**Kick-off: pneumatic three-finger centric gripper**

Our machine-tending customers load small round parts into deep fixtures. They need an air-driven gripper whose three fingers centre the part, at 500 a year. It is a premium product: long life counts for more than price, though waste doesn't.

**Work**
- Round parts 15 to 26 mm across, with at least 1.5 mm clearance a side when open.
- Payload 3 kg, hanging, at 6 bar. Robot acceleration is up to 5 m/s², friction on oily steel 0.1, and the factor against slip 1.5.
- Reach 70 mm into a round fixture mouth 85 mm across, and open fully in there.
- Open or close in 0.1 s.
- Each jaw takes a central pull of 1,550 N along the gripper's centre line.

**Limits**
- 160 mm high and 115 mm across with the fingers open, without hose fittings.
- 1.2 kg at most.

**Interfaces**
- The customer's adapter has three M6 bolts evenly spaced on a 72 mm circle. Two 5 mm pins, 10 mm proud, stand on a 70 mm circle, each 24° from a bolt, towards the remaining one.
- Filtered air at 2 to 8 bar comes from an outside valve through M7 side fittings. Some users will feed air through the adapter with no hoses.
- Users fit their own position switches: round 4 mm magnetic ones, or M8 x 1 inductive ones.

**Environment and service**
- 5 to 80 °C, IP40, with chips and oil mist about.
- A million cycles between greasings.
- Jaws and fingers must interchange without matching or hand fitting.

**Making**
We are a precision machine shop. This volume won't pay for moulds or dies, and one fitter assembles each gripper at a bench.

# The design

## What 3 kg asks of each finger

The part pulls with 3 × (9.81 + 5) = 44.4 N. At friction 0.1 and a factor of 1.5, the fingers must press with 44.4 / 0.1 × 1.5 = 666 N, or 222 N each.

Parts from 15 to 26 mm with 1.5 mm clearance a side need about 7 mm of travel a jaw.

The long reach is the harder load. A tip force acts about 100 mm from where the jaw is driven, so it tries to tilt the jaw in its guide. I size the structure for 297 N a finger at 6 bar, which is 396 N at 8 bar.

## One piston or three, and how steep a wedge

| Option | At the brief's limits | Verdict |
|---|---|---|
| Three radial cylinders | 222 / 0.6 = 370 mm² each, a 22 mm bore before friction | Needs a further mechanism to synchronise the jaws |
| One piston, wedge at 45° | 1,182 N × 0.48 / 3 = 189 N a finger | Short of 222 N |
| One piston, wedge at 25° | 7.1 mm of jaw travel takes 15.2 mm of stroke | The hook leaves a jaw 15 mm high |
| **One piston, wedge at 35°** | 12 mm of stroke gives 8.4 mm a jaw | Chosen |
| Two 8 mm guide rods a jaw | 40 N·m / (2 × 50 mm³) = 400 MPa in the rods | Highly stressed, and two bores to align |
| **T-slot guides** | The jaw bears over at least 30 mm | Chosen, though open to chips |
| Steel finger in one with the jaw | 21 cm³ weighs 165 g, against 59 g in aluminium | Three add 0.32 kg and use up the mass allowance |
| **Separate aluminium finger** | Two screws and two sleeves | Chosen |

The 0.48 is my estimate of what friction in the wedge and guides leaves at the tips. It must be tested.

## Force, from air to tip

The 52 mm bore has 2,124 mm². At 6 bar it opens with 1,274 N. The 14 mm stem takes 154 mm² from the other side, which closes with 1,182 N. The wedge turns that into 1,182 / 0.70 = 1,689 N over three jaws, and about 270 N should arrive at each tip. The brief's 222 N would need 971 N at the piston.

The wedge has three T-shaped hooks in sloping slots in the jaws, so it drives both ways without springs. Each hook is 10 mm wide and 3.5 mm thick on a 5.4 mm web.

On a 15 mm part, 4.5 mm of the hook's height is still engaged, with about 15 mm² bearing. At 8 bar each hook carries 525 N along the axis, or 1,576 / 3 / sin 35° = 916 N square to its face: about 60 MPa. A tilted jaw loads the hook's edge, so the web's root has a 0.8 mm radius. I estimate 480 MPa there, or 630 MPa at the worst tilt, to be proved in a fatigue test.

## Keeping a long finger straight

At 8 bar the tilting moment is 396 N × 101 mm = 40 N·m. Over 33.5 mm of shoulder that is a pair of forces of 1.2 kN. The ends that bear have a ramp and a chamfer, so they don't scrape the grease away.

The slot is cut 10 mm high and the jaw is 9.94 mm. The housing's hard coat closes the slot by 0.03 mm, which leaves 0.03 mm of play. With all tolerances and the thickest coat against us, about 0.003 mm remains. Cooling to 5 °C takes 0.002 mm of it, so the jaws must be tried cold at the limits of size.

The finger's shank is 14.7 by 15.7 mm. At its foot the stress is 396 N × 72 mm × 7.35 / 4,111 mm⁴ = 51 MPa. Stiffness matters more: bending, tilt, hook play and the give of guide and hook use an estimated 0.4 mm. On a 15 mm part the jaw has 1.07 mm left before the piston lands, so the grip isn't lost to the stop.

## Air paths and switches

Both M7 ports sit on one side, 30° apart. Port A feeds the back of the piston through a duct and a channel in the cover. Port B goes down past the bore and up through its floor. Both 2.5 mm ducts continue to M3 ports in the mounting face, for use without hoses; these are plugged as delivered. Recesses 0.8 mm deep let air spread behind a piston that rests on its stop.

Six magnets in the piston serve two C-slots for 4 mm switches. An M8 x 1 thread over each jaw takes an inductive switch, and a channel in the jaw takes its cam. Left open, both would let in chips and a 1 mm wire. Until they are used, a set screw closes each 8 mm thread, and an aluminium plug under an M3 screw fills each 9 mm channel to 0.6 mm from the roof. With the jaws open, a key reaches that screw through the thread. Hoses and switch leads leave above the jaws, and no cable crosses a moving jaw.

## Pieces for 500 a year

Everything is cut from bar, plate or sheet.

| Piece | Material | Process | What it asks of the shape |
|---|---|---|---|
| Housing | 7075-T6 | Turned, milled, hard anodised, honed | T-slots open outward for the cutter |
| Rear cover | 7075-T6 | Milled both sides, anodised | Flat, with shallow pockets |
| Piston | 7075-T6 | Turned, milled, drilled, anodised | Two grooves reached from outside, one inside the stem's bore |
| Wedge hook | 16MnCr5 | Turned, milled, case hardened, ground | Run-out for the wheel at the stem |
| Base jaw, 3 | 16MnCr5 | Milled, case hardened, ground | Undercuts beside ground faces |
| Finger, 3 | 7075-T6 | Milled, anodised | One profile from flat bar |
| Cam-channel plug, 3 | 7075-T6 | Milled, anodised | A plain step, one end round like the channel |
| Centring sleeve, 6 | Stainless 303 | Turned | Plain ring |
| Centre plate | Stainless 304, 1 mm | Laser cut, countersunk | Flat |

Bought: screws, dowels, a spring pin, plugs, magnets, nitrile O-rings and a split acetal guide ring. That ring is 51.96 mm across and the piston's rim 51.6 mm, so the ring, together with the wedge's webs in the jaws, carries the side load. The stem clears its coated gland by 0.15 mm a side.

## The jaws go in before the wedge

1. Fit the rod seal, cross-hole plug and switch-hole plugs. Screw a plug into each jaw's cam channel. Grease the jaws and slide them in, stopping 3.5 mm outside their open position.
2. Drive the spring pin into the wedge's stem, and push the wedge in from the jaw side. Its hooks find the slots and draw the jaws in.
3. Fit magnets, seals and guide ring to the piston. Push it in from the rear and bolt it to the stem.
4. Fit dowels, O-rings, cover, cover screws and face-port plugs.
5. Fit the centre plate, sleeves and fingers.

Fingers change from below with one key. Greasing the jaws fully means taking the wedge out.

## Check against the brief

| Target | Verdict |
|---|---|
| Parts 15 to 26 mm, 1.5 mm clearance | Range met: closes to 12.9 and opens to 29.4 mm. Clearance missed at the limits of size: of 1.69 mm a side, hook play takes 0.07, rocking 0.1 and three lengths at ±0.1 mm another 0.2. Those lengths need closer tolerances, and the vees 0.2 mm more depth |
| 3 kg at 6 bar | To be tested; 3 × 270 × 0.1 / 44 gives a factor of 1.8 |
| 70 mm into an 85 mm mouth | Met: 78 mm of shank and tip, 76 mm across when open |
| 0.1 s | To be tested; 12 mm at 230 mm/s is 0.05 s |
| 1,550 N pull a jaw | Met: 775 × 4.2 / 97 + 775 / 132 = about 40 MPa in each of the slot's 4.4 mm side walls, 30 mm long; three times that in a corner is 120, against about 500 at yield |
| 160 mm high, 115 mm across | Met: 144 and 104 mm |
| 1.2 kg | To be weighed; estimated at 1.0 kg |
| Adapter and M7 air | Threads and pin places match, with 12 mm of depth for 10 mm pins. The pins don't fit yet: the hard coat closes their 5 H7 holes by 0.03 mm, so these must be masked or reamed afterwards, which isn't specified yet |
| Hose-free air | Met, through the M3 face ports; the user adds O-rings in the adapter and plugs the M7 ports |
| Switches | Both kinds fit, but inductive ones need cams on the jaws and, if longer than 30 mm, a gap in the adapter; the magnets' signal is to be tested |
| 2 to 8 bar | Smooth motion at 2 bar and hook life at 8 bar to be tested |
| 5 to 80 °C | Jaw play at 5 °C, and seals and magnets at 80 °C, to be tested |
| IP40 | Not met: with the jaws part open, a 1 mm wire can enter the hook slots. The centre plate can't reach over them, as the closed jaws come within 0.5 mm of its edge. Before release a cover must be worked out that travels with each jaw in the 0.5 mm between jaw and plate, and comes off for greasing, and IP40 then tested. The model doesn't have it |
| A million cycles between greasings | To be tested |
| Interchangeable jaws and fingers | To be tested at the limits of size; toleranced to interchange, but with almost no play left in the worst case |
| One fitter at a bench | To be tried; jaw face up, the greased jaws should stay put for the wedge |
| Cost | Not costed |

These weak spots remain:

- The low body has no springs to hold the grip. If air fails, piloted check valves outside must trap it. Customers have yet to be asked whether they fit them, so a dropped part stays an open hazard.
- The guides and the jaws' hook slots are open, so chips can get in. The hook slots need the cover described above. The guides must run their million cycles among chips and oil mist, and need wipers if they wear.
- An unloaded tip rocks about 0.1 mm each way.
- Hook engagement is least on the smallest parts.

design.py (build123d, millimetres) builds the pieces and their assembly, and ends with product, the parts list, where each made piece names the folder of its shop programs. Its other words: bodies: what moves as one, the first standing still; joins: how the copies of a body hold; joints: a tree, each at 0 in the pose drawn; flexible: thin and springy; stops: copies that meet at the end of a range; loops: pins that close a linkage; order: each copy with the way it comes from, and how far; show: about six seconds of the product at work; stands: false if it is held, hung or bolted down; mounted: what a wall, door or bench holds; along: threaded on before the wire is fixed; yearly: how many are made in a year; spec: the ratings, loads, sizes and flows of such a product; aside: pushed off its place meanwhile; drives: what moves each axis; tools: tool points with their payload; tolerances: datums, sizes and fits that matter, by piece. Part 1 of 2:

FILE: design.py
"""Pneumatic three-finger centric gripper: one piston drives three T-slot jaws through a wedge hook."""

from math import acos, cos, degrees, radians, sin, tan

from build123d import *


# Heights run from the housing's jaw face up to the mounting face, radii from the centre line.
JAW_ANGLES = (90, 210, 330)
FLAT_ANGLES = (30, 150, 270)
THIRDS = (0, 120, 240)
EDGE = 0.3  # broken edges and small lead-ins
SUNK = 0.1  # plugs, magnets and the piston bolt lie so far under their face
ANODISE = 0.03  # the housing's hard coat, 25 to 40 um; half of it grows outward, so a bore or slot closes by this much

# Housing, outside
GUIDE_D = 96
FLAT_R = 40.3
ARM_W, ARM_H = 31, 15.4
FLANGE_TOP = 25.8
CYLINDER_D, HOUSING_H = 80, 42
BOSS_W, BOSS_R = 16, 31.4
BOSS_CORNER, BOSS_ROOT = 1.6, 2.7
NOTCH_D, NOTCH_R = 14.5, 39  # room for an inductive switch over each jaw
PROBE_THREAD, PROBE_PITCH = 8, 1  # that switch, an M8 x 1 accessory, screws through the flange
PROBE_PLUG_L = 8  # until then a set screw closes the thread; it ends 1 mm above the roof over the jaw
BRACKET_ANGLES, BRACKET_Z = (78, 102), 20.2  # two threads in the rim of the far arm, for a bracket that holds the switches' leads
BRACKET_THREAD, BRACKET_THREAD_DEPTH = 3, 6
STAR_R, STAR_D, STAR_DEPTH = 23, 8, 4  # seats for a pressure star
STAR_THREAD, STAR_THREAD_DEPTH = 5, 12

# C-slots for round 4 mm magnetic switches
SWITCH_ANGLES = (290, 10)
SWITCH_R, SWITCH_D, SWITCH_END = 33.1, 4.2, 17.8
THROAT_W, THROAT_R = 2.8, 35.4
MOUTH_D, MOUTH_R = 9.6, 39.3

# T-slot guides
NECK_W, LIP_H = 14.4, 6
SLOT_W, SLOT_TOP = 22.2, 16
RELIEF_W, RELIEF_TOP = 10, 16.7
GUIDE_PLAY, NECK_PLAY = 0.03, 0.05  # in all, in the anodised slot: from lips to roof, and across the neck
SLOT_BAND, JAW_BAND = 0.013, 0.004  # plus or minus, on a milled face of the slot and a ground face of the jaw

# Cylinder
# The wedge's webs in the jaws and the piston's guide ring carry all side load; the stem passes the gland without touching it.
BORE_D, BORE_FLOOR = 52, 21.5
BORE_CUT = BORE_D + ANODISE  # 52 H7 once it is anodised and honed
BORE_LEAD, BORE_LEAD_ANGLE = 1.5, 20  # ISO 3601-2, unbroken all round
ROD_D = 14
STROKE = 12
SHORT_OF_CLOSED = 3.6  # where the piston stands; closed, the tips leave 12.9 mm, and open 29.4
POCKET_D, POCKET_W, POCKET_R, POCKET_TOP = 21.4, 11.5, 22, 19.5  # room for the wedge
GLAND_D, GLAND_TOP, GLAND_BORE, GLAND_LEAD = 21, 24, ROD_D + 0.3, 0.5  # the boss on the floor that holds the rod seal
ROD_SEAL_CORD, ROD_GROOVE_D, ROD_GROOVE_W = 1.8, 17, 2.3
ROD_SEAL_Z = (POCKET_TOP + GLAND_LEAD + GLAND_TOP) / 2

# Air: port A opens, port B closes
PORT_FLAT, PORT_SPREAD = 150, 15
PORT_A, PORT_B = PORT_FLAT - PORT_SPREAD, PORT_FLAT + PORT_SPREAD
PORT_Z = 34
PORT_THREAD, PORT_PITCH, PORT_THREAD_DEPTH, PORT_DEPTH = 7, 1, 5.8, 9.5  # for M7 push-in fittings
SPOT_D, SPOT_R = 12, 39.3
DUCT_D, DUCT_A_R, DUCT_B_R = 2.5, 29.6, 32.8  # duct A rises inside the cover seal, duct B outside it
DUCTS = ((DUCT_A_R, PORT_A), (DUCT_B_R, PORT_B))
CROSS_Z, CROSS_PLUG, CROSS_PLUG_L, CROSS_THREAD_DEPTH = 18.7, 3, 3, 4.5  # plugged with thread sealant
CROSS_Y = DUCT_B_R * sin(radians(PORT_SPREAD))
FEED_X = 19  # where the cross hole rises into the bore

# Static O-rings, in seats in the housing's rear face
COVER_SEAL_ID, COVER_SEAL_CORD, COVER_GROOVE_W, COVER_GROOVE_DEPTH = 56, 1.5, 2.1, 1.15
COVER_SEAL_R, BULGE_R, BULGE_AT = 28.4, 5, 28  # the groove's middle line, and its bulge round duct A
DUCT_SEAL_ID, DUCT_SEAL_CORD, DUCT_SEAT_DEPTH = 3, 1, 0.8
DUCT_SEAT_D = DUCT_SEAL_ID + 2 * DUCT_SEAL_CORD

# Mounting face: three M6 on a 72 mm circle, for the robot's adapter plate
MOUNT_R, MOUNT_THREAD, MOUNT_THREAD_DEPTH, MOUNT_CLEAR = 36, 6, 12, 6.3
COVER_HOLES_R = 35
LOCATOR_ANGLES, LOCATOR_D, LOCATOR_DEPTH = (54, 246), 5, 7  # H7 in the housing, for the adapter's ISO 2338 pins
LOCATOR_CLEAR = 5.5  # those pins pass freely through the cover
DOWEL_ANGLES, DOWEL_D, DOWEL_L, DOWEL_FIT, DOWEL_CLEAR = (42, 258), 3, 8, 0.02, 3.1
COVER_SCREW_ANGLES = [flat + side * 38 for flat in FLAT_ANGLES for side in (-1, 1)]
COVER_SCREW, COVER_SCREW_L, COVER_SCREW_HEAD, COVER_SCREW_CLEAR = 3, 12, 6.72, 3.4
COVER_THREAD_DEPTH, COVER_SCREW_SUNK = 8.5, 0.3  # the heads stay under the mounting face
FACE_PORT, FACE_PLUG_L, FACE_THREAD_DEPTH = 3, 3, 4.2  # air without hoses; plugged with thread sealant as delivered

# Rear cover
COVER_T, SEAM = 5, 0.2
RECESS_D, RECESS = 46, 0.8  # in the cover and under the piston: lets the air behind a piston that lies on its stop
COVER_WELL_D, COVER_WELL = 22, 3.2  # room for the piston's hub
CHANNEL_W, CHANNEL_DEPTH, CHANNEL_END = 3.2, 1.8, 18  # from duct A into the recess

# Piston
PISTON_D, PISTON_LAND = BORE_D - 0.4, 0.8
PISTON_RIM = HOUSING_H - BORE_FLOOR - STROKE  # it lands on the floor and on the cover
PISTON_H, PISTON_HUB_D = 11.3, 15
GUIDE_RING_W, GUIDE_RING_T, GUIDE_RING_GAP, GUIDE_GROOVE_D, GUIDE_GROOVE_W = 2.5, 1.53, 1.5, 48.9, 2.6
PISTON_SEAL_ID, PISTON_SEAL_CORD, PISTON_GROOVE_D, PISTON_GROOVE_W = 47, 2.5, 47.7, 3.2
PISTON_SEAL_Z = 2 * PISTON_LAND + GUIDE_GROOVE_W + PISTON_GROOVE_W / 2
HOLLOW_D, HOLLOW = GLAND_D + 1, GLAND_TOP - BORE_FLOOR + 0.3  # room for the gland
PILOT_FLOOR = 7
STEM_SEAL_CORD, STEM_GROOVE_D, STEM_GROOVE_W, STEM_SEAL_Z = 1, 15.6, 1.5, 4.5  # static, between stem and pilot
BOLT, BOLT_L, BOLT_HEAD, BOLT_CLEAR, BOLT_THREAD_DEPTH = 5, 12, 11.2, 5.5, 9.5
PIN_D, PIN_L, PIN_WALL, PIN_SLOT, PIN_R, PIN_PROUD = 1.5, 8, 0.3, 0.18, 5, 1.2  # ISO 8752
PIN_HOLE_D, PIN_END_ROOM = 1.8, 0.4
MAGNET_D, MAGNET_H, MAGNET_R, MAGNET_GLUE = 8, 4, 18.9, 0.1  # about 7 mT in the switch slots
MAGNET_ANGLES = [angle + third for third in THIRDS for angle in SWITCH_ANGLES]  # a pair faces the slots whichever way the wedge goes in

# Wedge hook
SLOPE = 35  # to the centre line
RATIO = tan(radians(SLOPE))  # jaw travel for 1 mm of the piston
WEDGE_H, WEDGE_HUB_D, WEDGE_ROOT = 6, 20, 2.3
WEDGE_LOW = 1  # its underside when the jaws are open
HOOK_W, HOOK_T, WEB_W, HOOK_GROOVE = 10, 3.5, 5.4, 4.5
WEB_ROOT = 0.8  # between web and closing face, where the hook is bent at every grip
HOOK_PLAY, HOOK_SIDE_PLAY = 0.06, 0.2  # a side; the head of the jaw's T-slot is milled to size and not ground
WEB_PLAY = 0.015  # a side; web and neck are both ground
HOOK_TRIM = 1.5  # off each hook's point: it finds its slot with the jaw 0.8 off either way
STEM_D = ROD_D - 0.02
STEM_LEAD_D, STEM_LEAD = 13.25, 0.6  # 30 degrees, for the seals
STEM_RELIEF_D, STEM_RELIEF_W, STEM_RAMP = 13.6, 0.6, 0.4  # run-out for the grinding wheel; it stays short of the rod seal
WEDGE_L = BORE_FLOOR + PILOT_FLOOR - WEDGE_LOW
TO_OPEN = STROKE - SHORT_OF_CLOSED
WEDGE_Z, PISTON_Z = WEDGE_LOW + TO_OPEN, BORE_FLOOR + TO_OPEN

# Centre plate
PLATE_T, PLATE_SEAT, PLATE_ROOM = 1, 0.5, 0.3
PLATE_R, LOBE_W, PLATE_CORNER = 14.4, 14.2, 0.5
PLATE_SCREW_R, PLATE_SCREW, PLATE_SCREW_L, PLATE_SCREW_HEAD = 15.1, 2.5, 6, 5.6
PLATE_HOLE_D, PLATE_THREAD_DEPTH, PLATE_SINK_D = 4.3, 6.3, 4

# Base jaw; x is the radius at which it stands
JAW_NOSE, JAW_END = 7.3, 44.3
NOSE_LEAD = 0.8  # leads the neck into its slot
JAW_PROUD, PAD_START, JAW_STEP = 1.5, 17.4, PLATE_SEAT + 0.5
JAW_GAP = (GUIDE_PLAY + ANODISE) / 2  # to the bare lips and roof
JAW_NECK_W, JAW_W = NECK_W - NECK_PLAY - ANODISE, SLOT_W - 0.4
JAW_SHOULDER, JAW_TOP = LIP_H + JAW_GAP, SLOT_TOP - JAW_GAP
UNDERCUT_W, UNDERCUT = 1.3, 0.25  # run-out for the grinding wheel
CAM_W, CAM_FLOOR, CAM_END = 9, 10.5, 34  # channel for a switching cam
CAM_SCREW, CAM_SCREW_X, CAM_THREAD_DEPTH = 3, 33, 5  # holds that accessory; with the jaws open a key reaches it through the switch's hole
CAM_PLUG_W, CAM_PLUG_H, CAM_PLUG_FOOT, CAM_PLUG_STEP = CAM_W - 0.2, 5.6, 2, 36.5  # fills the channel until then, to 0.6 under the roof's relief
CAM_SCREW_L, CAM_SCREW_CLEAR = 6, 3.4
GREASE_AT, GREASE_D, GREASE_DEPTH = (18, 36), 6, 2  # pockets in the flanks, open to the lips and the roof
JAW_SLOPE_AT, JAW_SLOT_AT = 4.4, 11  # square to the slope: the sloping end, the floor of its T-slot
HOOK_SLOT_NECK, HOOK_SLOT_W, HOOK_SLOT_H = WEB_W + 2 * WEB_PLAY, HOOK_W + 2 * HOOK_SIDE_PLAY, HOOK_T + 2 * HOOK_PLAY
JAW_LIP_AT, LIP_EDGE = JAW_SLOT_AT - HOOK_SLOT_H, WEB_ROOT + 0.1  # the faces that close the jaw; their edges clear the web's roots
ENTRY, ENTRY_DEPTH = 0.6, 1  # lead-in at the T-slot's mouth
ENTRY_START, ENTRY_END = [(across + JAW_STEP * sin(radians(SLOPE))) / cos(radians(SLOPE)) for across in (JAW_LIP_AT, JAW_SLOT_AT)]
RAMP_L, RAMP_ANGLE = 1.2, 15  # lifts the shoulders' inner edges off the lips, and draws the grease under them
RAMP_X = (JAW_SLOPE_AT + JAW_SHOULDER * sin(radians(SLOPE))) / cos(radians(SLOPE)) + RAMP_L
HOOK_AT = JAW_SLOT_AT - HOOK_PLAY + WEDGE_Z * sin(radians(SLOPE))  # square to the slope: the hook's outer face
HOOK_START = (HOOK_AT - HOOK_T) / cos(radians(SLOPE))
HOOK_END = HOOK_AT / cos(radians(SLOPE)) + WEDGE_H * RATIO - HOOK_TRIM
FINGER_HOLES = (23.3, 39.3)
FINGER_SCREW, FINGER_SCREW_CLEAR, FINGER_SCREW_BORE = 5, 5.5, 9
INNER_SCREW_L, OUTER_SCREW_L = 50, 16
JAW_THREAD_TOP = 7.6
SLEEVE_D, SLEEVE_ID, SLEEVE_L, SLEEVE_SEAT, SLEEVE_PLAY = 8, 5.4, 3.9, 2.2, 0.02

# Finger; x as for the jaw, z down from its foot
FINGER_L, FINGER_W, FINGER_CORNER = 95.5, 15.7, 0.6
FINGER_EDGE = 0.4
FOOT_END, FOOT_H, FOOT_ROOT = 45.3, 13.6, 3.2
SHANK_IN, SHANK_OUT = 16.7, 31.4
KNEE_ANGLE, KNEE_RADIUS = 37.5, 5
TIP_IN, TIP_OUT, TIP_L, TIP_ROOT = 7.8, 17.9, 19.4, 4.2
VEE_W, VEE_DEPTH, VEE_ROOT = 13, 1.3, 3.2
OUTER_SEAT = 8.2
INNER_SEAT = 42.2

CORE = {2.5: 2.05, 3: 2.5, 5: 4.2, 6: 5, 7: 6, 8: 7}  # tapping drills
RUN_OUT = {2.5: 0.8, 3: 1, 5: 1.3}  # drilled past the thread
POINT = 140  # carbide drills


def polar(radius, angle, across=0):
    """The point at that radius and angle, moved across to the left."""
    c, s = cos(radians(angle)), sin(radians(angle))
    return radius * c - across * s, radius * s + across * c


def ring_of(radius, angles):
    return [polar(radius, angle) for angle in angles]


def turned(angles, z=0):
    """Frames at height z whose x points out at each angle."""
    return [Location((0, 0, z), angle) for angle in angles]


def facing(radius, angle, z, across=0):
    """A plane on the side of the body, its normal pointing out."""
    return Plane((*polar(radius, angle, across), z), x_dir=(0, 0, 1), z_dir=(*polar(1, angle), 0))


def sloping(angle=0):
    """The section of hook and slot: x square to the slope and outward, y across, z up the slope."""
    s, c = sin(radians(SLOPE)), cos(radians(SLOPE))
    return Plane((0, 0, 0), x_dir=(*polar(c, angle), -s), z_dir=(*polar(s, angle), c))


def both_sides(half):
    """Corners (x, y) or (x, y, radius) with y < 0, followed by their mirror images."""
    return [*half, *[(x, -y, *radius) for x, y, *radius in reversed(half)]]


def outline(corners):
    """A sketch through corners (x, y), rounded where they have a radius."""
    with BuildSketch() as sketch:
        Polygon(*[corner[:2] for corner in corners], align=None)
        for x, y, *radius in corners:
            if any(radius):
                fillet(sketch.vertices().sort_by_distance((x, y, 0))[0], radius[0])
    return sketch.sketch


def drilled(d, depth, thread=0, thread_depth=0, mouth=0, pointed=True):
    """The room of a hole that runs down from z = 0, with its thread, countersunk mouth and drill point."""
    top = thread or d
    side = [(mouth / 2, 0), (top / 2, (top - mouth) / 2)] if mouth else [(top / 2, 0)]
    if thread:
        side += [(thread / 2, -thread_depth), (d / 2, -thread_depth)]
    tip = d / 2 / tan(radians(POINT / 2)) if pointed else 0
    with BuildPart() as hole:
        with BuildSketch(Plane.XZ):
            Polygon((0, 0), (0, -depth - tip), (d / 2, -depth), *reversed(side), align=None)
        revolve(axis=Axis.Z)
    return hole.part


def tapped(thread, depth, mouth=0):
    return drilled(CORE[thread], depth + RUN_OUT[thread], thread, depth, mouth)


def from_below(points, z):
    return [Location((x, y, z), (180, 0, 0)) for x, y in points]


def arm_side(y):
    """In a scallop: how far out the side of the guide arm lies, y from the middle."""
    return (ARM_W / 2 + abs(y) * cos(radians(60))) / sin(radians(60))


SCALLOP = both_sides([(GUIDE_D, -GUIDE_D / 2), (arm_side(GUIDE_D / 2), -GUIDE_D / 2),
                      (arm_side(BOSS_W / 2), -BOSS_W / 2, BOSS_ROOT), (BOSS_R, -BOSS_W / 2, BOSS_CORNER)])
VEE = [(TIP_IN - VEE_DEPTH, -VEE_W), (TIP_IN + VEE_DEPTH, 0, VEE_ROOT), (TIP_IN - VEE_DEPTH, VEE_W)]
KNEE_Z = -FINGER_L + (SHANK_OUT - TIP_OUT) / tan(radians(KNEE_ANGLE))
FINGER = [(SHANK_IN, 0), (SHANK_IN, TIP_L - FINGER_L, TIP_ROOT), (TIP_IN, TIP_L - FINGER_L, FINGER_CORNER),
          (TIP_IN, -FINGER_L, FINGER_CORNER), (TIP_OUT, -FINGER_L, FINGER_CORNER), (SHANK_OUT, KNEE_Z, KNEE_RADIUS),
          (SHANK_OUT, -FOOT_H, FOOT_ROOT), (FOOT_END, -FOOT_H, FINGER_CORNER), (FOOT_END, 0)]


def rear_outline(slots=True):
    """The cylinder section and its cover: round, with three notches and two switch slots."""
    with BuildSketch() as sketch:
        Circle(CYLINDER_D / 2)
        with Locations(ring_of(NOTCH_R, JAW_ANGLES)):
            Circle(NOTCH_D / 2, mode=Mode.SUBTRACT)
        with Locations(ring_of(MOUTH_R, SWITCH_ANGLES)):
            Circle(MOUTH_D / 2, mode=Mode.SUBTRACT)
        if slots:
            with Locations(ring_of(SWITCH_R, SWITCH_ANGLES)):
                Circle(SWITCH_D / 2, mode=Mode.SUBTRACT)
    return sketch.sketch


def cover_seal_outline(out=0):
    """What the cover seal's middle line encloses, or a line so far outside it: the bore, and a bulge round duct A."""
    turn = degrees(acos((COVER_SEAL_R - BULGE_R) / BULGE_AT))
    ring = ring_of(COVER_SEAL_R + out, (PORT_A + turn, PORT_A + 180, PORT_A - turn))
    bulge = [Vector(polar(BULGE_AT, PORT_A)) + polar(BULGE_R + out, PORT_A + side * turn) for side in (-1, 0, 1)]
    with BuildSketch() as sketch:
        with BuildLine():
            ThreePointArc(*ring)
            Line(ring[2], bulge[0])
            ThreePointArc(*bulge)
            Line(bulge[2], ring[0])
        make_face()
    return sketch.sketch


def plate_outline(room=0):
    """The centre plate: straight across each jaw, with a round lobe on each boss."""
    half = LOBE_W / 2 + room
    root = (PLATE_R + room - half * sin(radians(60))) / cos(radians(60))
    lobe = both_sides([(root, -half, 0 if room else PLATE_CORNER), (STAR_R, -half)])
    with BuildSketch() as sketch:
        add(outline([(*polar(x, angle, y), *radius) for angle in FLAT_ANGLES for x, y, *radius in lobe]))
        with Locations(ring_of(STAR_R, FLAT_ANGLES)):
            Circle(half)
    return sketch.sketch


def wedge_outline():
    """The hub with its three arms, seen along the stem."""
    with BuildSketch() as sketch:
        Circle(WEDGE_HUB_D / 2)
        with Locations(turned(THIRDS)):
            Rectangle(HOOK_END, HOOK_W, align=(Align.MIN, Align.CENTER))
        fillet([v for v in sketch.vertices() if abs(Vector(v).length - WEDGE_HUB_D / 2) < 0.01], WEDGE_ROOT)
    return sketch.sketch


def make_housing():
    with BuildPart() as housing:
        # Guide section with its flats and scallops, and the cylinder section on it
        with BuildSketch():
            Circle(GUIDE_D / 2)
            with PolarLocations(FLAT_R, 3, FLAT_ANGLES[0]):
                Rectangle(GUIDE_D, GUIDE_D, align=(Align.MIN, Align.CENTER), mode=Mode.SUBTRACT)
        extrude(amount=FLANGE_TOP)
        with BuildSketch():
            with Locations(turned(FLAT_ANGLES)):
                add(outline(SCALLOP))
        extrude(amount=ARM_H, mode=Mode.SUBTRACT)
        extrude(Plane.XY.offset(FLANGE_TOP) * rear_outline(), amount=HOUSING_H - FLANGE_TOP)

        # Switch slots run on into the flange
        with BuildSketch(Plane.XY.offset(SWITCH_END)):
            with Locations(turned(SWITCH_ANGLES)):
                with Locations((SWITCH_R, 0)):
                    Circle(SWITCH_D / 2)
                SlotCenterPoint((GUIDE_D / 2, 0), (THROAT_R, 0), THROAT_W)
        extrude(amount=HOUSING_H, mode=Mode.SUBTRACT)

        # T-slots
        for width, low, high in ((NECK_W, 0, LIP_H), (SLOT_W, LIP_H, SLOT_TOP), (RELIEF_W, SLOT_TOP, RELIEF_TOP)):
            with BuildSketch(Plane.XY.offset(low)):
                with Locations(turned(JAW_ANGLES)):
                    Rectangle(GUIDE_D, width, align=(Align.MIN, Align.CENTER))
            extrude(amount=high - low, mode=Mode.SUBTRACT)
        for angle in JAW_ANGLES:  # the lips' edges are broken, clear of the roots of the jaw's shoulders
            with BuildSketch(facing(0, angle, LIP_H)):
                with Locations((0, -NECK_W / 2), (0, NECK_W / 2)):
                    RegularPolygon(EDGE, 4)
            extrude(amount=GUIDE_D / 2, mode=Mode.SUBTRACT)

        # Wedge pocket, and the seat of the centre plate
        with BuildSketch():
            Circle(POCKET_D / 2)
            with Locations(turned(JAW_ANGLES)):
                SlotCenterPoint((POCKET_R / 2, 0), (POCKET_R, 0), POCKET_W)
        extrude(amount=POCKET_TOP, mode=Mode.SUBTRACT)
        extrude(plate_outline(PLATE_ROOM), amount=PLATE_SEAT, mode=Mode.SUBTRACT)

        # Cylinder bore, and the gland with its groove for the rod seal
        bore, rod, groove = BORE_CUT / 2, GLAND_BORE / 2, ROD_GROOVE_D / 2
        low, high = ROD_SEAL_Z - ROD_GROOVE_W / 2, ROD_SEAL_Z + ROD_GROOVE_W / 2
        with BuildSketch(Plane.XZ):
            Polygon((0, POCKET_TOP), (rod + GLAND_LEAD, POCKET_TOP), (rod, POCKET_TOP + GLAND_LEAD), (rod, low), (groove, low), (groove, high),
                    (rod, high), (rod, GLAND_TOP), (GLAND_D / 2, GLAND_TOP), (GLAND_D / 2, BORE_FLOOR), (bore, BORE_FLOOR),
                    (bore, HOUSING_H - BORE_LEAD), (bore + BORE_LEAD * tan(radians(BORE_LEAD_ANGLE)), HOUSING_H), (0, HOUSING_H), align=None)
        revolve(axis=Axis.Z, mode=Mode.SUBTRACT)

        # Seats of the cover seal and the duct seal
        with BuildSketch(Plane.XY.offset(HOUSING_H)):
            add(cover_seal_outline(COVER_GROOVE_W / 2))
            add(cover_seal_outline(-COVER_GROOVE_W / 2), mode=Mode.SUBTRACT)
        extrude(amount=-COVER_GROOVE_DEPTH, mode=Mode.SUBTRACT)
        with Locations((*polar(DUCT_B_R, PORT_B), HOUSING_H)):
            add(drilled(DUCT_SEAT_D, DUCT_SEAT_DEPTH, pointed=False), mode=Mode.SUBTRACT)

        # Side ports and their ducts
        for angle in (PORT_A, PORT_B):
            with BuildSketch(facing(SPOT_R, angle, PORT_Z)):
                Circle(SPOT_D / 2)
            extrude(amount=CYLINDER_D / 2 - SPOT_R + 1, mode=Mode.SUBTRACT)
            with Locations(facing(SPOT_R, angle, PORT_Z)):
                add(drilled(CORE[PORT_THREAD], PORT_DEPTH, PORT_THREAD, PORT_THREAD_DEPTH, pointed=False), mode=Mode.SUBTRACT)
        for duct, end in zip(DUCTS, (PORT_Z, CROSS_Z - DUCT_D / 2)):
            with Locations((*polar(*duct), HOUSING_H)):
                add(drilled(DUCT_D, HOUSING_H - end), mode=Mode.SUBTRACT)
        with Locations(facing(FLAT_R, PORT_FLAT, CROSS_Z, CROSS_Y)):
            add(drilled(DUCT_D, FLAT_R - FEED_X, CROSS_PLUG, CROSS_THREAD_DEPTH), mode=Mode.SUBTRACT)
        with Locations((*polar(FEED_X, PORT_FLAT, CROSS_Y), BORE_FLOOR)):
            add(drilled(DUCT_D, BORE_FLOOR - CROSS_Z + DUCT_D / 2), mode=Mode.SUBTRACT)

        # Holes from the rear
        with Locations((0, 0, HOUSING_H)):
            with Locations(ring_of(MOUNT_R, FLAT_ANGLES)):
                add(drilled(CORE[MOUNT_THREAD], HOUSING_H, MOUNT_THREAD, MOUNT_THREAD_DEPTH), mode=Mode.SUBTRACT)
            with Locations(ring_of(COVER_HOLES_R, COVER_SCREW_ANGLES)):
                add(tapped(COVER_SCREW, COVER_THREAD_DEPTH), mode=Mode.SUBTRACT)
            with Locations(ring_of(COVER_HOLES_R, DOWEL_ANGLES)):
                add(drilled(DOWEL_D - DOWEL_FIT, DOWEL_L / 2 + 1, mouth=DOWEL_D + 2 * EDGE), mode=Mode.SUBTRACT)
            with Locations(ring_of(COVER_HOLES_R, LOCATOR_ANGLES)):
                add(drilled(LOCATOR_D, LOCATOR_DEPTH, mouth=LOCATOR_D + 2 * EDGE), mode=Mode.SUBTRACT)

        # Threads for the inductive switches and the bracket
        with BuildSketch(Plane.XY.offset(RELIEF_TOP)):
            with Locations(ring_of(NOTCH_R, JAW_ANGLES)):
                Circle(PROBE_THREAD / 2)
        extrude(amount=FLANGE_TOP - RELIEF_TOP, mode=Mode.SUBTRACT)
        with Locations([facing(GUIDE_D / 2, angle, BRACKET_Z) for angle in BRACKET_ANGLES]):
            add(tapped(BRACKET_THREAD, BRACKET_THREAD_DEPTH), mode=Mode.SUBTRACT)

        # Holes from the jaw face
        with Locations(from_below(ring_of(PLATE_SCREW_R, FLAT_ANGLES), PLATE_SEAT)):
            add(tapped(PLATE_SCREW, PLATE_THREAD_DEPTH - PLATE_SEAT, PLATE_SINK_D), mode=Mode.SUBTRACT)
        with Locations(from_below(ring_of(STAR_R, FLAT_ANGLES), 0)):
            add(drilled(STAR_D, STAR_DEPTH, pointed=False), mode=Mode.SUBTRACT)
            add(tapped(STAR_THREAD, STAR_THREAD_DEPTH), mode=Mode.SUBTRACT)
    return housing.part


def make_rear_cover():
    with BuildPart() as cover:
        extrude(rear_outline(slots=False), amount=COVER_T)
        chamfer(cover.edges().group_by(Axis.Z)[0], SEAM)
        with Locations(from_below(ring_of(SWITCH_R, SWITCH_ANGLES), 0)):
            Hole(SWITCH_D / 2)

        # Recess, well, and the channel that leads port A's air in
        for d, depth in ((RECESS_D, RECESS), (COVER_WELL_D, COVER_WELL)):
            with BuildSketch():
                Circle(d / 2)
            extrude(amount=depth, mode=Mode.SUBTRACT)
        with BuildSketch():
            SlotCenterPoint(polar((DUCT_A_R + CHANNEL_END) / 2, PORT_A), polar(DUCT_A_R, PORT_A), CHANNEL_W)
        extrude(amount=CHANNEL_DEPTH, mode=Mode.SUBTRACT)

        with Locations((0, 0, COVER_T)):
            with Locations(ring_of(MOUNT_R, FLAT_ANGLES)):
                Hole(MOUNT_CLEAR / 2)
            with Locations(ring_of(COVER_HOLES_R, COVER_SCREW_ANGLES)):
                CounterSinkHole(COVER_SCREW_CLEAR / 2, COVER_SCREW_HEAD / 2 + COVER_SCREW_SUNK, counter_sink_angle=90)
            with Locations(ring_of(COVER_HOLES_R, LOCATOR_ANGLES)):
                CounterSinkHole(LOCATOR_CLEAR / 2, LOCATOR_CLEAR / 2 + EDGE, counter_sink_angle=90)
            with Locations([polar(*duct) for duct in DUCTS]):
                add(drilled(CORE[FACE_PORT], COVER_T, FACE_PORT, FACE_THREAD_DEPTH), mode=Mode.SUBTRACT)
        with Locations(from_below(ring_of(COVER_HOLES_R, DOWEL_ANGLES), 0)):
            CounterSinkHole(DOWEL_CLEAR / 2, DOWEL_CLEAR / 2 + EDGE, counter_sink_angle=90)
    return cover.part


def make_piston():
    rim, hub, pilot = PISTON_D / 2, PISTON_HUB_D / 2, ROD_D / 2
    with BuildPart() as piston:
        with BuildSketch(Plane.XZ):
            Polygon((RECESS_D / 2, 0), (rim - EDGE, 0), (rim, EDGE), (rim, PISTON_RIM - EDGE), (rim - EDGE, PISTON_RIM),
                    (hub + PISTON_H - PISTON_RIM, PISTON_RIM), (hub, PISTON_H), (0, PISTON_H), (0, PILOT_FLOOR),
                    (pilot, PILOT_FLOOR), (pilot, HOLLOW + EDGE), (pilot + EDGE, HOLLOW), (HOLLOW_D / 2, HOLLOW),
                    (HOLLOW_D / 2, RECESS), (RECESS_D / 2, RECESS), align=None)

            # Grooves for the guide ring, the piston seal and the stem seal
            for d, width, z in ((GUIDE_GROOVE_D, GUIDE_GROOVE_W, PISTON_LAND + GUIDE_GROOVE_W / 2), (PISTON_GROOVE_D, PISTON_GROOVE_W, PISTON_SEAL_Z)):
                with Locations((d / 2, z)):
                    Rectangle(rim, width, align=(Align.MIN, Align.CENTER), mode=Mode.SUBTRACT)
            with Locations((0, STEM_SEAL_Z)):
                Rectangle(STEM_GROOVE_D, STEM_GROOVE_W, mode=Mode.SUBTRACT)
        revolve(axis=Axis.Z)
        with Locations((0, 0, PISTON_H)):
            CounterSinkHole(BOLT_CLEAR / 2, BOLT_HEAD / 2 + SUNK, counter_sink_angle=90)
        with Locations(from_below([polar(PIN_R, JAW_ANGLES[0])], PILOT_FLOOR)):
            add(drilled(PIN_HOLE_D, PIN_PROUD + PIN_END_ROOM), mode=Mode.SUBTRACT)
        with Locations((0, 0, PISTON_RIM)):
            with Locations(ring_of(MAGNET_R, MAGNET_ANGLES)):
                seat = MAGNET_D + MAGNET_GLUE
                add(drilled(seat, MAGNET_H + SUNK, mouth=seat + 2 * EDGE, pointed=False), mode=Mode.SUBTRACT)
    return piston.part


def make_wedge_hook():
    with BuildPart() as wedge:
        extrude(wedge_outline(), amount=WEDGE_H)
        for angle in THIRDS:
            with BuildSketch(sloping(angle)):
                with Locations((HOOK_AT, 0)):  # the face that opens the jaw
                    Rectangle(WEDGE_H, 2 * HOOK_W, align=(Align.MIN, Align.CENTER))
                for side in (-1, 1):  # the two that close it, and the flanks of the web between them
                    inner, outer, web = HOOK_AT - HOOK_T - HOOK_GROOVE, HOOK_AT - HOOK_T, side * WEB_W / 2
                    add(outline([(inner, web), (outer, web, WEB_ROOT), (outer, side * HOOK_W), (inner, side * HOOK_W)][::side]))
            extrude(amount=2 * HOOK_END, mode=Mode.SUBTRACT)
        stem, relief, ramp = STEM_D / 2, STEM_RELIEF_D / 2, WEDGE_H + STEM_RELIEF_W
        with BuildSketch(Plane.XZ):
            Polygon((0, WEDGE_H), (relief, WEDGE_H), (relief, ramp), (stem, ramp + STEM_RAMP), (stem, WEDGE_L - STEM_LEAD),
                    (STEM_LEAD_D / 2, WEDGE_L), (0, WEDGE_L), align=None)
        revolve(axis=Axis.Z)
        with Locations((0, 0, WEDGE_L)):
            add(tapped(BOLT, BOLT_THREAD_DEPTH), mode=Mode.SUBTRACT)
        with Locations((PIN_R, 0, WEDGE_L)):
            add(drilled(PIN_D, PIN_L - PIN_PROUD + PIN_END_ROOM), mode=Mode.SUBTRACT)
    return wedge.part


def make_base_jaw():
    neck, head = JAW_NECK_W / 2, JAW_W / 2
    with BuildPart() as jaw:
        with BuildSketch(Plane.YZ.offset(JAW_NOSE)):
            Polygon((neck, -JAW_PROUD), (neck, JAW_SHOULDER - UNDERCUT_W), (neck - UNDERCUT, JAW_SHOULDER - UNDERCUT_W),
                    (neck - UNDERCUT, JAW_SHOULDER), (head - EDGE, JAW_SHOULDER), (head, JAW_SHOULDER + EDGE),
                    (head, JAW_TOP - EDGE), (head - EDGE, JAW_TOP), (0, JAW_TOP), (0, -JAW_PROUD), align=None)
            mirror(about=Plane.YZ)
        extrude(amount=JAW_END - JAW_NOSE)

        # The ends that bear when the jaw tilts: a chamfer at the top, and a ramp under each shoulder
        with BuildSketch(Plane.XZ):
            with Locations((JAW_END, JAW_TOP)):
                RegularPolygon(EDGE, 4)
        extrude(amount=head, both=True, mode=Mode.SUBTRACT)
        for start in (-head, neck):
            with BuildSketch(Plane.XZ.offset(start)):
                Polygon((JAW_NOSE, JAW_SHOULDER), (RAMP_X, JAW_SHOULDER),
                        (JAW_NOSE, JAW_SHOULDER + (RAMP_X - JAW_NOSE) * tan(radians(RAMP_ANGLE))), align=None)
            extrude(amount=head - neck, mode=Mode.SUBTRACT)
        with BuildSketch(Plane.XY.offset(JAW_SHOULDER)):
            with Locations([(x, side * (head - GREASE_DEPTH + GREASE_D / 2)) for x in GREASE_AT for side in (-1, 1)]):
                Circle(GREASE_D / 2)
        extrude(amount=JAW_TOP - JAW_SHOULDER, mode=Mode.SUBTRACT)

        # The inner end passes above the centre plate
        with BuildSketch(Plane.XY.offset(JAW_STEP)):
            Rectangle(2 * PAD_START, JAW_W)
        extrude(amount=-JAW_STEP - JAW_PROUD, mode=Mode.SUBTRACT)
        with BuildSketch():
            with Locations((JAW_NOSE, neck), (JAW_NOSE, -neck)):
                RegularPolygon(NOSE_LEAD, 4)
        extrude(amount=JAW_SHOULDER, mode=Mode.SUBTRACT)

        # Sloping end, with the T-slot for the hook
        with BuildSketch(sloping()):
            with Locations((JAW_SLOPE_AT, 0)):
                Rectangle(JAW_TOP, 2 * JAW_W, align=(Align.MAX, Align.CENTER))
            throat, wide = HOOK_SLOT_NECK / 2, HOOK_SLOT_W / 2
            add(outline(both_sides([(0, -throat), (JAW_LIP_AT - LIP_EDGE, -throat), (JAW_LIP_AT, -throat - LIP_EDGE),
                                    (JAW_LIP_AT, -wide), (JAW_SLOT_AT, -wide)])))
        extrude(amount=JAW_END, mode=Mode.SUBTRACT)

        # Lead-ins at its mouth, for the web and for the hook
        for start, end, width in ((0, ENTRY_START + 2 * ENTRY_DEPTH, HOOK_SLOT_NECK), (ENTRY_START + ENTRY, ENTRY_END + ENTRY, HOOK_SLOT_W)):
            with BuildSketch(Plane.XY.offset(JAW_STEP)):
                with Locations((start, 0)):
                    RectangleRounded(end - start, width + 2 * ENTRY, ENTRY_DEPTH + 0.1, align=(Align.MIN, Align.CENTER))
            extrude(amount=ENTRY_DEPTH, taper=45, mode=Mode.SUBTRACT)

        # Channel and thread for the switching cam
        with BuildSketch(Plane.XY.offset(CAM_FLOOR)):
            SlotCenterPoint((JAW_END, 0), (CAM_END, 0), CAM_W)
        extrude(amount=JAW_TOP - CAM_FLOOR, mode=Mode.SUBTRACT)
        with Locations((CAM_SCREW_X, 0, CAM_FLOOR)):
            add(tapped(CAM_SCREW, CAM_THREAD_DEPTH), mode=Mode.SUBTRACT)

        # Sleeve seats and threads for the finger; the outer one runs out into the channel
        inner, outer = from_below([(x, 0) for x in FINGER_HOLES], -JAW_PROUD)
        with Locations(inner, outer):
            add(drilled(SLEEVE_D, SLEEVE_SEAT, mouth=SLEEVE_D + 2 * EDGE, pointed=False), mode=Mode.SUBTRACT)
        with Locations(inner):
            add(tapped(FINGER_SCREW, JAW_PROUD + JAW_THREAD_TOP), mode=Mode.SUBTRACT)
        with Locations(outer):
            Hole(FINGER_SCREW / 2)
    return jaw.part


def make_cam_channel_plug():
    """x as for the jaw, z up from the channel's floor; the screw's head lies on the low end."""
    with BuildPart() as filler:
        with BuildSketch():
            with Locations((CAM_END, 0)):
                Circle(CAM_PLUG_W / 2)
                Rectangle(JAW_END - CAM_END, CAM_PLUG_W, align=(Align.MIN, Align.CENTER))
        extrude(amount=CAM_PLUG_H)
        with BuildSketch(Plane.XY.offset(CAM_PLUG_FOOT)):
            with Locations((CAM_PLUG_STEP, 0)):
                Rectangle(CAM_W, CAM_W, align=(Align.MAX, Align.CENTER))
        extrude(amount=CAM_PLUG_H, mode=Mode.SUBTRACT)
        with Locations((CAM_SCREW_X, 0, 0)):
            Hole(CAM_SCREW_CLEAR / 2)
    return filler.part


def make_finger():
    with BuildPart() as finger:
        extrude(Plane.XZ * outline(FINGER), amount=FINGER_W / 2, both=True)
        chamfer([edge for side in finger.faces().filter_by(Axis.Y) for edge in side.edges()], FINGER_EDGE)
        extrude(Plane.XY.offset(-FINGER_L) * outline(VEE), amount=TIP_L, dir=(0, 0, 1), mode=Mode.SUBTRACT)
        for x, seat in zip(FINGER_HOLES, (INNER_SEAT, OUTER_SEAT)):
            with Locations(from_below([(x, 0)], -FINGER_L)):
                CounterBoreHole(FINGER_SCREW_CLEAR / 2, FINGER_SCREW_BORE / 2, FINGER_L - seat)
            with Locations((x, 0, 0)):
                add(drilled(SLEEVE_D, SLEEVE_SEAT, mouth=SLEEVE_D + 2 * EDGE, pointed=False), mode=Mode.SUBTRACT)
    return finger.part


def make_centring_sleeve():
    with BuildPart() as sleeve:
        with BuildSketch():
            Circle((SLEEVE_D - SLEEVE_PLAY) / 2)
            Circle(SLEEVE_ID / 2, mode=Mode.SUBTRACT)
        extrude(amount=SLEEVE_L)
        chamfer(sleeve.edges().filter_by(GeomType.CIRCLE).group_by(SortBy.RADIUS)[-1], EDGE)
    return sleeve.part


def make_centre_plate():
    with BuildPart() as plate:
        extrude(plate_outline(), amount=PLATE_T)
        with Locations(ring_of(STAR_R, FLAT_ANGLES)):
            Hole(STAR_D / 2)
        with Locations(from_below(ring_of(PLATE_SCREW_R, FLAT_ANGLES), 0)):
            CounterSinkHole(PLATE_HOLE_D / 2, PLATE_SCREW_HEAD / 2, counter_sink_angle=90)
    return plate.part


def screw(d, length, head, key, socket_top, socket_depth):
    """A socket screw: head is its outline (radius, z) from the axis to the shank, which runs down to -length."""
    with BuildPart() as part:
        with BuildSketch(Plane.XZ):
            Polygon((0, -length), (0.38 * d, -length), (d / 2, 0.12 * d - length), *reversed(head), align=None)
        revolve(axis=Axis.Z)
        with BuildSketch(Plane.XY.offset(socket_top)):
            RegularPolygon(key / 2, 6, major_radius=False)
        extrude(amount=-socket_depth, mode=Mode.SUBTRACT)
    return part.part


def finger_screw(length):  # ISO 4762 M5
    return screw(FINGER_SCREW, length, [(0, 5), (3.85, 5), (4.25, 4.5), (4.25, 0), (FINGER_SCREW / 2, 0)], 4, 5, 2.75)


def countersunk_screw(d, length, head, key):  # ISO 10642
    return screw(d, length, [(0, 0), (head / 2, 0), (d / 2, (d - head) / 2)], key, 0, 0.44 * d)


def plug(d, length, key):  # ISO 4026
    return screw(d, length, [(0, 0), (d / 2, 0)], key, 0, 0.39 * length)


def make_inner_finger_screw():
    return finger_screw(INNER_SCREW_L)


def make_outer_finger_screw():
    return finger_screw(OUTER_SCREW_L)


def make_plate_screw():
    return countersunk_screw(PLATE_SCREW, PLATE_SCREW_L, PLATE_SCREW_HEAD, 1.5)


def make_cover_screw():
    return countersunk_screw(COVER_SCREW, COVER_SCREW_L, COVER_SCREW_HEAD, 2)


def make_piston_bolt():
    return countersunk_screw(BOLT, BOLT_L, BOLT_HEAD, 3)


def make_face_port_plug():
    return plug(FACE_PORT, FACE_PLUG_L, 1.5)


def make_cross_hole_plug():
    return plug(CROSS_PLUG, CROSS_PLUG_L, 1.5)


def make_switch_hole_plug():
    return plug(PROBE_THREAD, PROBE_PLUG_L, 4)


def make_channel_screw():  # ISO 4762 M3
    return screw(CAM_SCREW, CAM_SCREW_L, [(0, 3), (2.45, 3), (2.75, 2.7), (2.75, 0), (CAM_SCREW / 2, 0)], 2.5, 3, 1.3)


def o_ring(bore, cord):
    with BuildPart() as ring:
        Torus((bore + cord) / 2, cord / 2)
    return ring.part


def make_piston_seal():
    return o_ring(PISTON_SEAL_ID, PISTON_SEAL_CORD)


def make_rod_seal():
    return o_ring(ROD_D, ROD_SEAL_CORD)


def make_stem_seal():
    return o_ring(ROD_D, STEM_SEAL_CORD)


def make_duct_seal():
    return o_ring(DUCT_SEAL_ID, DUCT_SEAL_CORD)


def make_cover_seal():
    """A round O-ring, as it lies in its groove."""
    line = cover_seal_outline().wire()
    with BuildPart() as ring:
        with BuildSketch(Plane(line @ 0, z_dir=line % 0)):
            Circle(COVER_SEAL_CORD / 2)
        sweep(path=line)
    return ring.part


def make_guide_ring():
    with BuildPart() as ring:
        with BuildSketch():
            Circle(GUIDE_GROOVE_D / 2 + GUIDE_RING_T)
            Circle(GUIDE_GROOVE_D / 2, mode=Mode.SUBTRACT)
            Rectangle(BORE_D, GUIDE_RING_GAP, align=(Align.MIN, Align.CENTER), mode=Mode.SUBTRACT)
        extrude(amount=GUIDE_RING_W)
    return ring.part


def pin(d, length, lead):
    with BuildPart() as part:
        Cylinder(d / 2, length, align=(Align.CENTER, Align.CENTER, Align.MIN))
        chamfer(part.edges().filter_by(GeomType.CIRCLE), lead)
    return part.part


def make_dowel_pin():
    return pin(DOWEL_D, DOWEL_L, EDGE)


def make_magnet():
    return pin(MAGNET_D, MAGNET_H, 0.2)


def make_spring_pin():
    with BuildPart() as spring_pin:
        add(pin(PIN_D, PIN_L, PIN_WALL / 2))
        with BuildSketch():
            Circle(PIN_D / 2 - PIN_WALL)
            Rectangle(PIN_SLOT, PIN_D, align=(Align.CENTER, Align.MAX))
        extrude(amount=PIN_L, mode=Mode.SUBTRACT)
    return spring_pin.part


def at(z, radius=0, angle=0):
    """A place z over the jaw face, its x pointing out at that angle."""
    return Location((*polar(radius, angle), FACE_Z + z), angle)


def point(z, radius=0, angle=0):
    return list(at(z, radius, angle).position)


def on_slope(across, y, z, angle=0):
    """The point at height z on a sloping face that lies so far across, in a jaw or the wedge."""
    return [*polar((across + z * sin(radians(SLOPE))) / cos(radians(SLOPE)), angle, y), z]


def outward(angle, up=0):
    return [*polar(1, angle), up]


def copies(name, count):
    return [f"{name}-{k + 1}" for k in range(count)]

FACE_Z = JAW_PROUD + FINGER_L  # the jaw face over the floor
HEAD_DOWN = Rot(180, 0, 0)
MOUNT_Z = HOUSING_H + COVER_T
UP, DOWN = [0, 0, 1], [0, 0, -1]

if __name__ == "__main__":
    jaw, finger, sleeve = make_base_jaw(), make_finger(), make_centring_sleeve()
    inner_screw, outer_screw = make_inner_finger_screw(), make_outer_finger_screw()
    plate_screw, cover_screw, dowel = make_plate_screw(), make_cover_screw(), make_dowel_pin()
    magnet, face_plug = make_magnet(), make_face_port_plug()
    switch_plug, channel_plug, channel_screw = make_switch_hole_plug(), make_cam_channel_plug(), make_channel_screw()
    assembly = Compound(children=[
        at(0) * make_housing(),  # Housing-1
        at(ROD_SEAL_Z) * make_rod_seal(),  # Rod seal-1
        at(0) * facing(FLAT_R - SUNK, PORT_FLAT, CROSS_Z, CROSS_Y).location * make_cross_hole_plug(),  # Cross-hole plug-1
        *[at(FLANGE_TOP - SUNK, NOTCH_R, a) * switch_plug for a in JAW_ANGLES],  # Switch-hole plug with thread lock
        at(WEDGE_Z, 0, JAW_ANGLES[0]) * make_wedge_hook(),  # Wedge hook-1
        at(WEDGE_Z + WEDGE_L + PIN_PROUD - PIN_L, PIN_R, JAW_ANGLES[0]) * make_spring_pin(),  # Spring pin-1
        at(PISTON_Z) * make_piston(),  # Piston-1
        at(PISTON_Z + PISTON_LAND + (GUIDE_GROOVE_W - GUIDE_RING_W) / 2, 0, FLAT_ANGLES[0]) * make_guide_ring(),  # Guide ring-1
        at(PISTON_Z + PISTON_SEAL_Z) * make_piston_seal(),  # Piston seal-1
        at(PISTON_Z + STEM_SEAL_Z) * make_stem_seal(),  # Stem seal-1
        *[at(PISTON_Z + PISTON_RIM - SUNK - MAGNET_H, MAGNET_R, a) * magnet for a in MAGNET_ANGLES],  # Magnet
        at(PISTON_Z + PISTON_H - SUNK) * make_piston_bolt(),  # Piston bolt with thread lock-1
        *[at(HOUSING_H - DOWEL_L / 2, COVER_HOLES_R, a) * dowel for a in DOWEL_ANGLES],  # Dowel pin
        at(HOUSING_H - COVER_GROOVE_DEPTH / 2) * make_cover_seal(),  # Cover seal-1
        at(HOUSING_H - DUCT_SEAT_DEPTH / 2, DUCT_B_R, PORT_B) * make_duct_seal(),  # Duct seal-1
        at(HOUSING_H) * make_rear_cover(),  # Rear cover-1
        *[at(MOUNT_Z - COVER_SCREW_SUNK, COVER_HOLES_R, a) * cover_screw for a in COVER_SCREW_ANGLES],  # Cover screw with thread lock
        *[at(MOUNT_Z - SUNK, *duct) * face_plug for duct in DUCTS],  # Face port plug
        at(PLATE_SEAT - PLATE_T) * make_centre_plate(),  # Centre plate-1
        *[at(PLATE_SEAT - PLATE_T, PLATE_SCREW_R, a) * HEAD_DOWN * plate_screw for a in FLAT_ANGLES],  # Plate screw with thread lock
        *[at(0, 0, a) * jaw for a in JAW_ANGLES],  # Base jaw
        *[at(CAM_FLOOR, 0, a) * channel_plug for a in JAW_ANGLES],  # Cam-channel plug
        *[at(CAM_FLOOR + CAM_PLUG_FOOT, CAM_SCREW_X, a) * channel_screw for a in JAW_ANGLES],  # Channel screw with thread lock
        *[at(SLEEVE_SEAT - JAW_PROUD - SLEEVE_L, x, a) * sleeve for a in JAW_ANGLES for x in FINGER_HOLES],  # Centring sleeve
        *[at(-JAW_PROUD, 0, a) * finger for a in JAW_ANGLES],  # Finger
        *[at(-JAW_PROUD - INNER_SEAT, FINGER_HOLES[0], a) * HEAD_DOWN * inner_screw for a in JAW_ANGLES],  # Inner finger screw with thread lock
        *[at(-JAW_PROUD - OUTER_SEAT, FINGER_HOLES[1], a) * HEAD_DOWN * outer_screw for a in JAW_ANGLES],  # Outer finger screw with thread lock
    ])

GOLD = "#e6cf86 anodised aluminium"
JAWS = list(enumerate(JAW_ANGLES, 1))
BAR, MOST_BAR = 6, 8
CLOSING, GRIP = 1180, 297  # newtons at 6 bar: of the piston, and of each finger 40 mm from its jaw; friction leaves about 270 at the tips
JAW_PULL = 1550  # newtons along the centre line that each guide is rated for
GRIP_Z = TIP_L / 2 - FINGER_L - JAW_PROUD
JAW_WAIT = (WEDGE_Z + WEDGE_H - JAW_STEP) * RATIO - HOOK_TRIM / 2  # how far out the jaws lie when the hooks enter them

product = {
    "name": "Pneumatic three-finger centric gripper",
    "yearly": 500,
    "pieces": {
        "Housing": {"folder": "housing", "material": "aluminium 7075-T6", "finish": GOLD},
        "Rear cover": {"folder": "rear_cover", "material": "aluminium 7075-T6", "finish": GOLD},
        "Piston": {"folder": "piston", "material": "aluminium 7075-T6", "finish": "#9a978c anodised aluminium"},
        "Wedge hook": {"folder": "wedge_hook", "material": "case-hardening steel 16MnCr5", "finish": "blackened steel"},
        "Base jaw": {"folder": "base_jaw", "material": "case-hardening steel 16MnCr5", "finish": "blackened steel"},
        "Finger": {"folder": "finger", "material": "aluminium 7075-T6", "finish": "#f0f1f3 anodised aluminium"},
        "Cam-channel plug": {"folder": "cam_channel_plug", "material": "aluminium 7075-T6", "finish": "#f0f1f3 anodised aluminium"},
        "Centring sleeve": {"folder": "centring_sleeve", "material": "stainless steel 303", "finish": "stainless steel"},
        "Centre plate": {"folder": "centre_plate", "material": "stainless steel 304", "finish": "#dcdde0 brushed steel"},
        "Inner finger screw with thread lock": {"bought": f"ISO4762 M{FINGER_SCREW}x{INNER_SCREW_L}", "finish": "zinc steel"},
        "Outer finger screw with thread lock": {"bought": f"ISO4762 M{FINGER_SCREW}x{OUTER_SCREW_L}", "finish": "zinc steel"},
        "Plate screw with thread lock": {"bought": f"ISO10642 M{PLATE_SCREW}x{PLATE_SCREW_L}", "finish": "zinc steel"},
        "Cover screw with thread lock": {"bought": f"ISO10642 M{COVER_SCREW}x{COVER_SCREW_L}", "finish": "zinc steel"},
        "Piston bolt with thread lock": {"bought": f"ISO10642 M{BOLT}x{BOLT_L}"},
        "Face port plug": {"bought": f"ISO4026 M{FACE_PORT}x{FACE_PLUG_L}", "finish": "stainless steel"},
        "Cross-hole plug": {"bought": f"ISO4026 M{CROSS_PLUG}x{CROSS_PLUG_L}", "finish": "stainless steel"},
        "Switch-hole plug with thread lock": {"bought": f"set screw with flat point, fine thread M{PROBE_THREAD} x {PROBE_PITCH}, {PROBE_PLUG_L} long, stainless steel",
                                              "material": "stainless steel 304", "finish": "stainless steel", "grams": 2.7},
        "Channel screw with thread lock": {"bought": f"ISO4762 M{CAM_SCREW}x{CAM_SCREW_L}", "finish": "zinc steel"},
        "Dowel pin": {"bought": f"ISO2338 {DOWEL_D}x{DOWEL_L}"},
        "Magnet": {"bought": f"MAGNET {MAGNET_D}x{MAGNET_H}"},
        "Piston seal": {"bought": f"ORING {PISTON_SEAL_ID}x{PISTON_SEAL_CORD}", "material": "rubber NBR"},
        "Rod seal": {"bought": f"ORING {ROD_D}x{ROD_SEAL_CORD}", "material": "rubber NBR"},
        "Stem seal": {"bought": f"ORING {ROD_D}x{STEM_SEAL_CORD}", "material": "rubber NBR"},
        "Cover seal": {"bought": f"ORING {COVER_SEAL_ID}x{COVER_SEAL_CORD}", "material": "rubber NBR"},
        "Duct seal": {"bought": f"ORING {DUCT_SEAL_ID}x{DUCT_SEAL_CORD}", "material": "rubber NBR"},
        "Guide ring": {"bought": f"split piston guide ring {BORE_D} x {GUIDE_GROOVE_D} x {GUIDE_RING_W}, acetal", "material": "acetal (POM)",
                       "finish": "white plastic", "grams": 0.85, "flexible": True},
        "Spring pin": {"bought": "slotted spring pin ISO 8752 1.5 x 8, heavy duty, 1.58 kN", "material": "spring steel",
                       "finish": "oiled spring steel", "grams": 0.066, "flexible": True},
    },
    "bodies": {
        "housing": ["Housing-1"],
        "piston": ["Piston-1", "Guide ring-1", "Piston seal-1", "Stem seal-1", *copies("Magnet", 6), "Wedge hook-1", "Spring pin-1",
                   "Piston bolt with thread lock-1"],
        **{f"jaw {k}": [f"Base jaw-{k}", f"Cam-channel plug-{k}", f"Channel screw with thread lock-{k}",
                        f"Finger-{k}", f"Centring sleeve-{2 * k - 1}", f"Centring sleeve-{2 * k}",
                        f"Inner finger screw with thread lock-{k}", f"Outer finger screw with thread lock-{k}"] for k, _ in JAWS},
    },
    "joins": [
        ["Spring pin-1", "Wedge hook-1", "press"],  # 1.75 across when free; drawn as it sits
        *[[name, "Housing-1", "press"] for name in copies("Dowel pin", 2)],
        *[[name, "Housing-1", "glue"] for name in copies("Switch-hole plug with thread lock", 3)],  # screwed in; thread lock keeps them off the jaws
        *[[name, "Piston-1", "glue"] for name in copies("Magnet", 6)],
    ],
    "joints": [
        {"name": "piston", "type": "slide", "on": "housing", "moves": "piston", "at": point(PISTON_Z), "axis": DOWN,
         "range": [-SHORT_OF_CLOSED, TO_OPEN]},
        *[{"name": f"jaw {k}", "type": "slide", "on": "housing", "moves": f"jaw {k}", "at": point((LIP_H + SLOT_TOP) / 2, SHANK_OUT, a),
           "axis": outward(a), "range": [-SHORT_OF_CLOSED * RATIO, TO_OPEN * RATIO]} for k, a in JAWS],
    ],
    "loops": [{"type": "slot", "between": [f"jaw {k}", "piston"], "at": point(WEDGE_Z + 1, HOOK_START + HOOK_T, a),
               "axis": outward(a + 90), "along": list(sloping(a).z_dir)} for k, a in JAWS],
    "stops": [
        {"joint": "piston", "at": -SHORT_OF_CLOSED, "between": ["Piston-1", "Rear cover-1"]},
        {"joint": "piston", "at": TO_OPEN, "between": ["Piston-1", "Housing-1"]},
    ],
    # Supply: air at 6 bar (2 to 8) from a 5/2 valve outside, 49 cm3 a cycle. Port A opens with 1,270 N, port B closes with 1,180 N.
    # Nothing electric is fitted: 24 V switches for the C-slots or the M8 holes, their leads and their cams are accessories.
    "drives": [{"joint": "piston", "by": ["Housing-1", "Piston-1"], "rated": CLOSING, "peak": round(CLOSING * MOST_BAR / BAR), "speed": 230}],
    "tools": [{"on": "Finger-1", "at": point(GRIP_Z, TIP_IN + VEE_DEPTH, JAW_ANGLES[0]), "payload_kg": 3}],
    # Grease: 0.5 g of MoS2 lithium grease a jaw, in its pockets, on its guide and in its T-slot, renewed each million cycles;
    # seal grease for nitrile on the bore, the stem and every O-ring, where it also keeps the rings in their seats.
    "order": [
        {"put": ["Housing-1"]},
        {"put": ["Rod seal-1"], "from": UP, "travel": 25},
        {"put": ["Cross-hole plug-1"], "from": outward(PORT_FLAT), "travel": 10},
        {"put": copies("Switch-hole plug with thread lock", 3), "from": UP, "travel": 30},
        *[{"group": f"jaw {k}", "steps": [{"put": [f"Base jaw-{k}"]}, {"put": [f"Cam-channel plug-{k}"], "from": UP, "travel": 10},
                                          {"put": [f"Channel screw with thread lock-{k}"], "from": UP, "travel": 15}]} for k, _ in JAWS],
        # Jaw face up, the greased jaws lie level in their guides and stay where they are put
        *[{"put": [f"@jaw {k}"], "from": outward(a), "travel": 45} for k, a in JAWS],
        {"group": "wedge", "steps": [{"put": ["Wedge hook-1"]}, {"put": ["Spring pin-1"], "from": UP, "travel": 10}]},
        # One straight push: the stem is 3 mm into the gland when the hooks meet their slots, and they then draw the jaws in
        {"put": ["@wedge"], "from": DOWN, "travel": 40, "aside": {
            f"{name}-{k}": [*polar(JAW_WAIT, a), 0] for k, a in JAWS for name in ("Base jaw", "Cam-channel plug", "Channel screw with thread lock")}},
        {"group": "piston", "steps": [{"put": ["Piston-1"]}, {"put": copies("Magnet", 6), "from": UP, "travel": 10},
                                      {"put": ["Piston seal-1"], "from": UP, "travel": 10}, {"put": ["Guide ring-1"], "from": DOWN, "travel": 10},
                                      {"put": ["Stem seal-1"], "from": DOWN, "travel": 10}]},
        {"put": ["@piston"], "from": UP, "travel": 15},
        {"put": ["Piston bolt with thread lock-1"], "from": UP, "travel": 20},
        {"put": copies("Dowel pin", 2), "from": UP, "travel": 10},
        {"put": ["Cover seal-1", "Duct seal-1"], "from": UP, "travel": 10},
        {"put": ["Rear cover-1"], "from": UP, "travel": 10},
        {"put": copies("Cover screw with thread lock", 6), "from": UP, "travel": 15},
        {"put": copies("Face port plug", 2), "from": UP, "travel": 10},
        {"put": ["Centre plate-1"], "from": DOWN, "travel": 10},
        {"put": copies("Plate screw with thread lock", 3), "from": DOWN, "travel": 10},
        {"put": copies("Centring sleeve", 6), "from": DOWN, "travel": 10},
        {"put": copies("Finger", 3), "from": DOWN, "travel": 10},
        {"put": copies("Inner finger screw with thread lock", 3), "from": DOWN, "travel": 105},
        {"put": copies("Outer finger screw with thread lock", 3), "from": DOWN, "travel": 105},
    ],
    "show": [
        {"move": {"piston": TO_OPEN}, "seconds": 1},
        {"move": {"piston": 2}, "seconds": 1},
        {"move": {"piston": TO_OPEN}, "seconds": 1},
        {"move": {"piston": -SHORT_OF_CLOSED}, "seconds": 1.2},
        {"move": {"piston": TO_OPEN}, "seconds": 1.2},
        {"move": {"piston": 0}, "seconds": 1},
    ],
    "stands": False,
    "mounted": ["Housing-1", "Rear cover-1"],
    "spec": {
        "size": [None, None, 145],
        "grams": 1000,
        "ip": 40,
        "celsius": [5, 80],
        "mates": [["Housing-1", f"PCD {2 * MOUNT_R}"], ["Housing-1", f"M{PORT_THREAD}"]],
        "work": [{"drive": "piston", "by": "fluid", "out": f"jaw {k}", "travel": 8.4, "newtons": GRIP, "rated": CLOSING} for k, _ in JAWS],
        "loads": [{"in": "Housing-1", "bar": MOST_BAR}, {"on": "Base jaw-1", "newtons": JAW_PULL, "way": DOWN},
                  *[{"on": f"Finger-{k}", "newtons": GRIP * MOST_BAR / BAR, "way": outward(a), "at": point(GRIP_Z, TIP_IN + VEE_DEPTH, a)} for k, a in JAWS]],
        "flows": [
            {"of": "air", "bar": MOST_BAR, "bore": 1.5, "in": point(PORT_Z, SPOT_R - 1, PORT_A), "out": point(HOUSING_H - 1, FEED_X, PORT_A)},
            {"of": "air", "bar": MOST_BAR, "bore": 2, "in": point(PORT_Z, SPOT_R - 1, PORT_B), "out": point(BORE_FLOOR + 3, FEED_X, PORT_B)},
        ],
    },
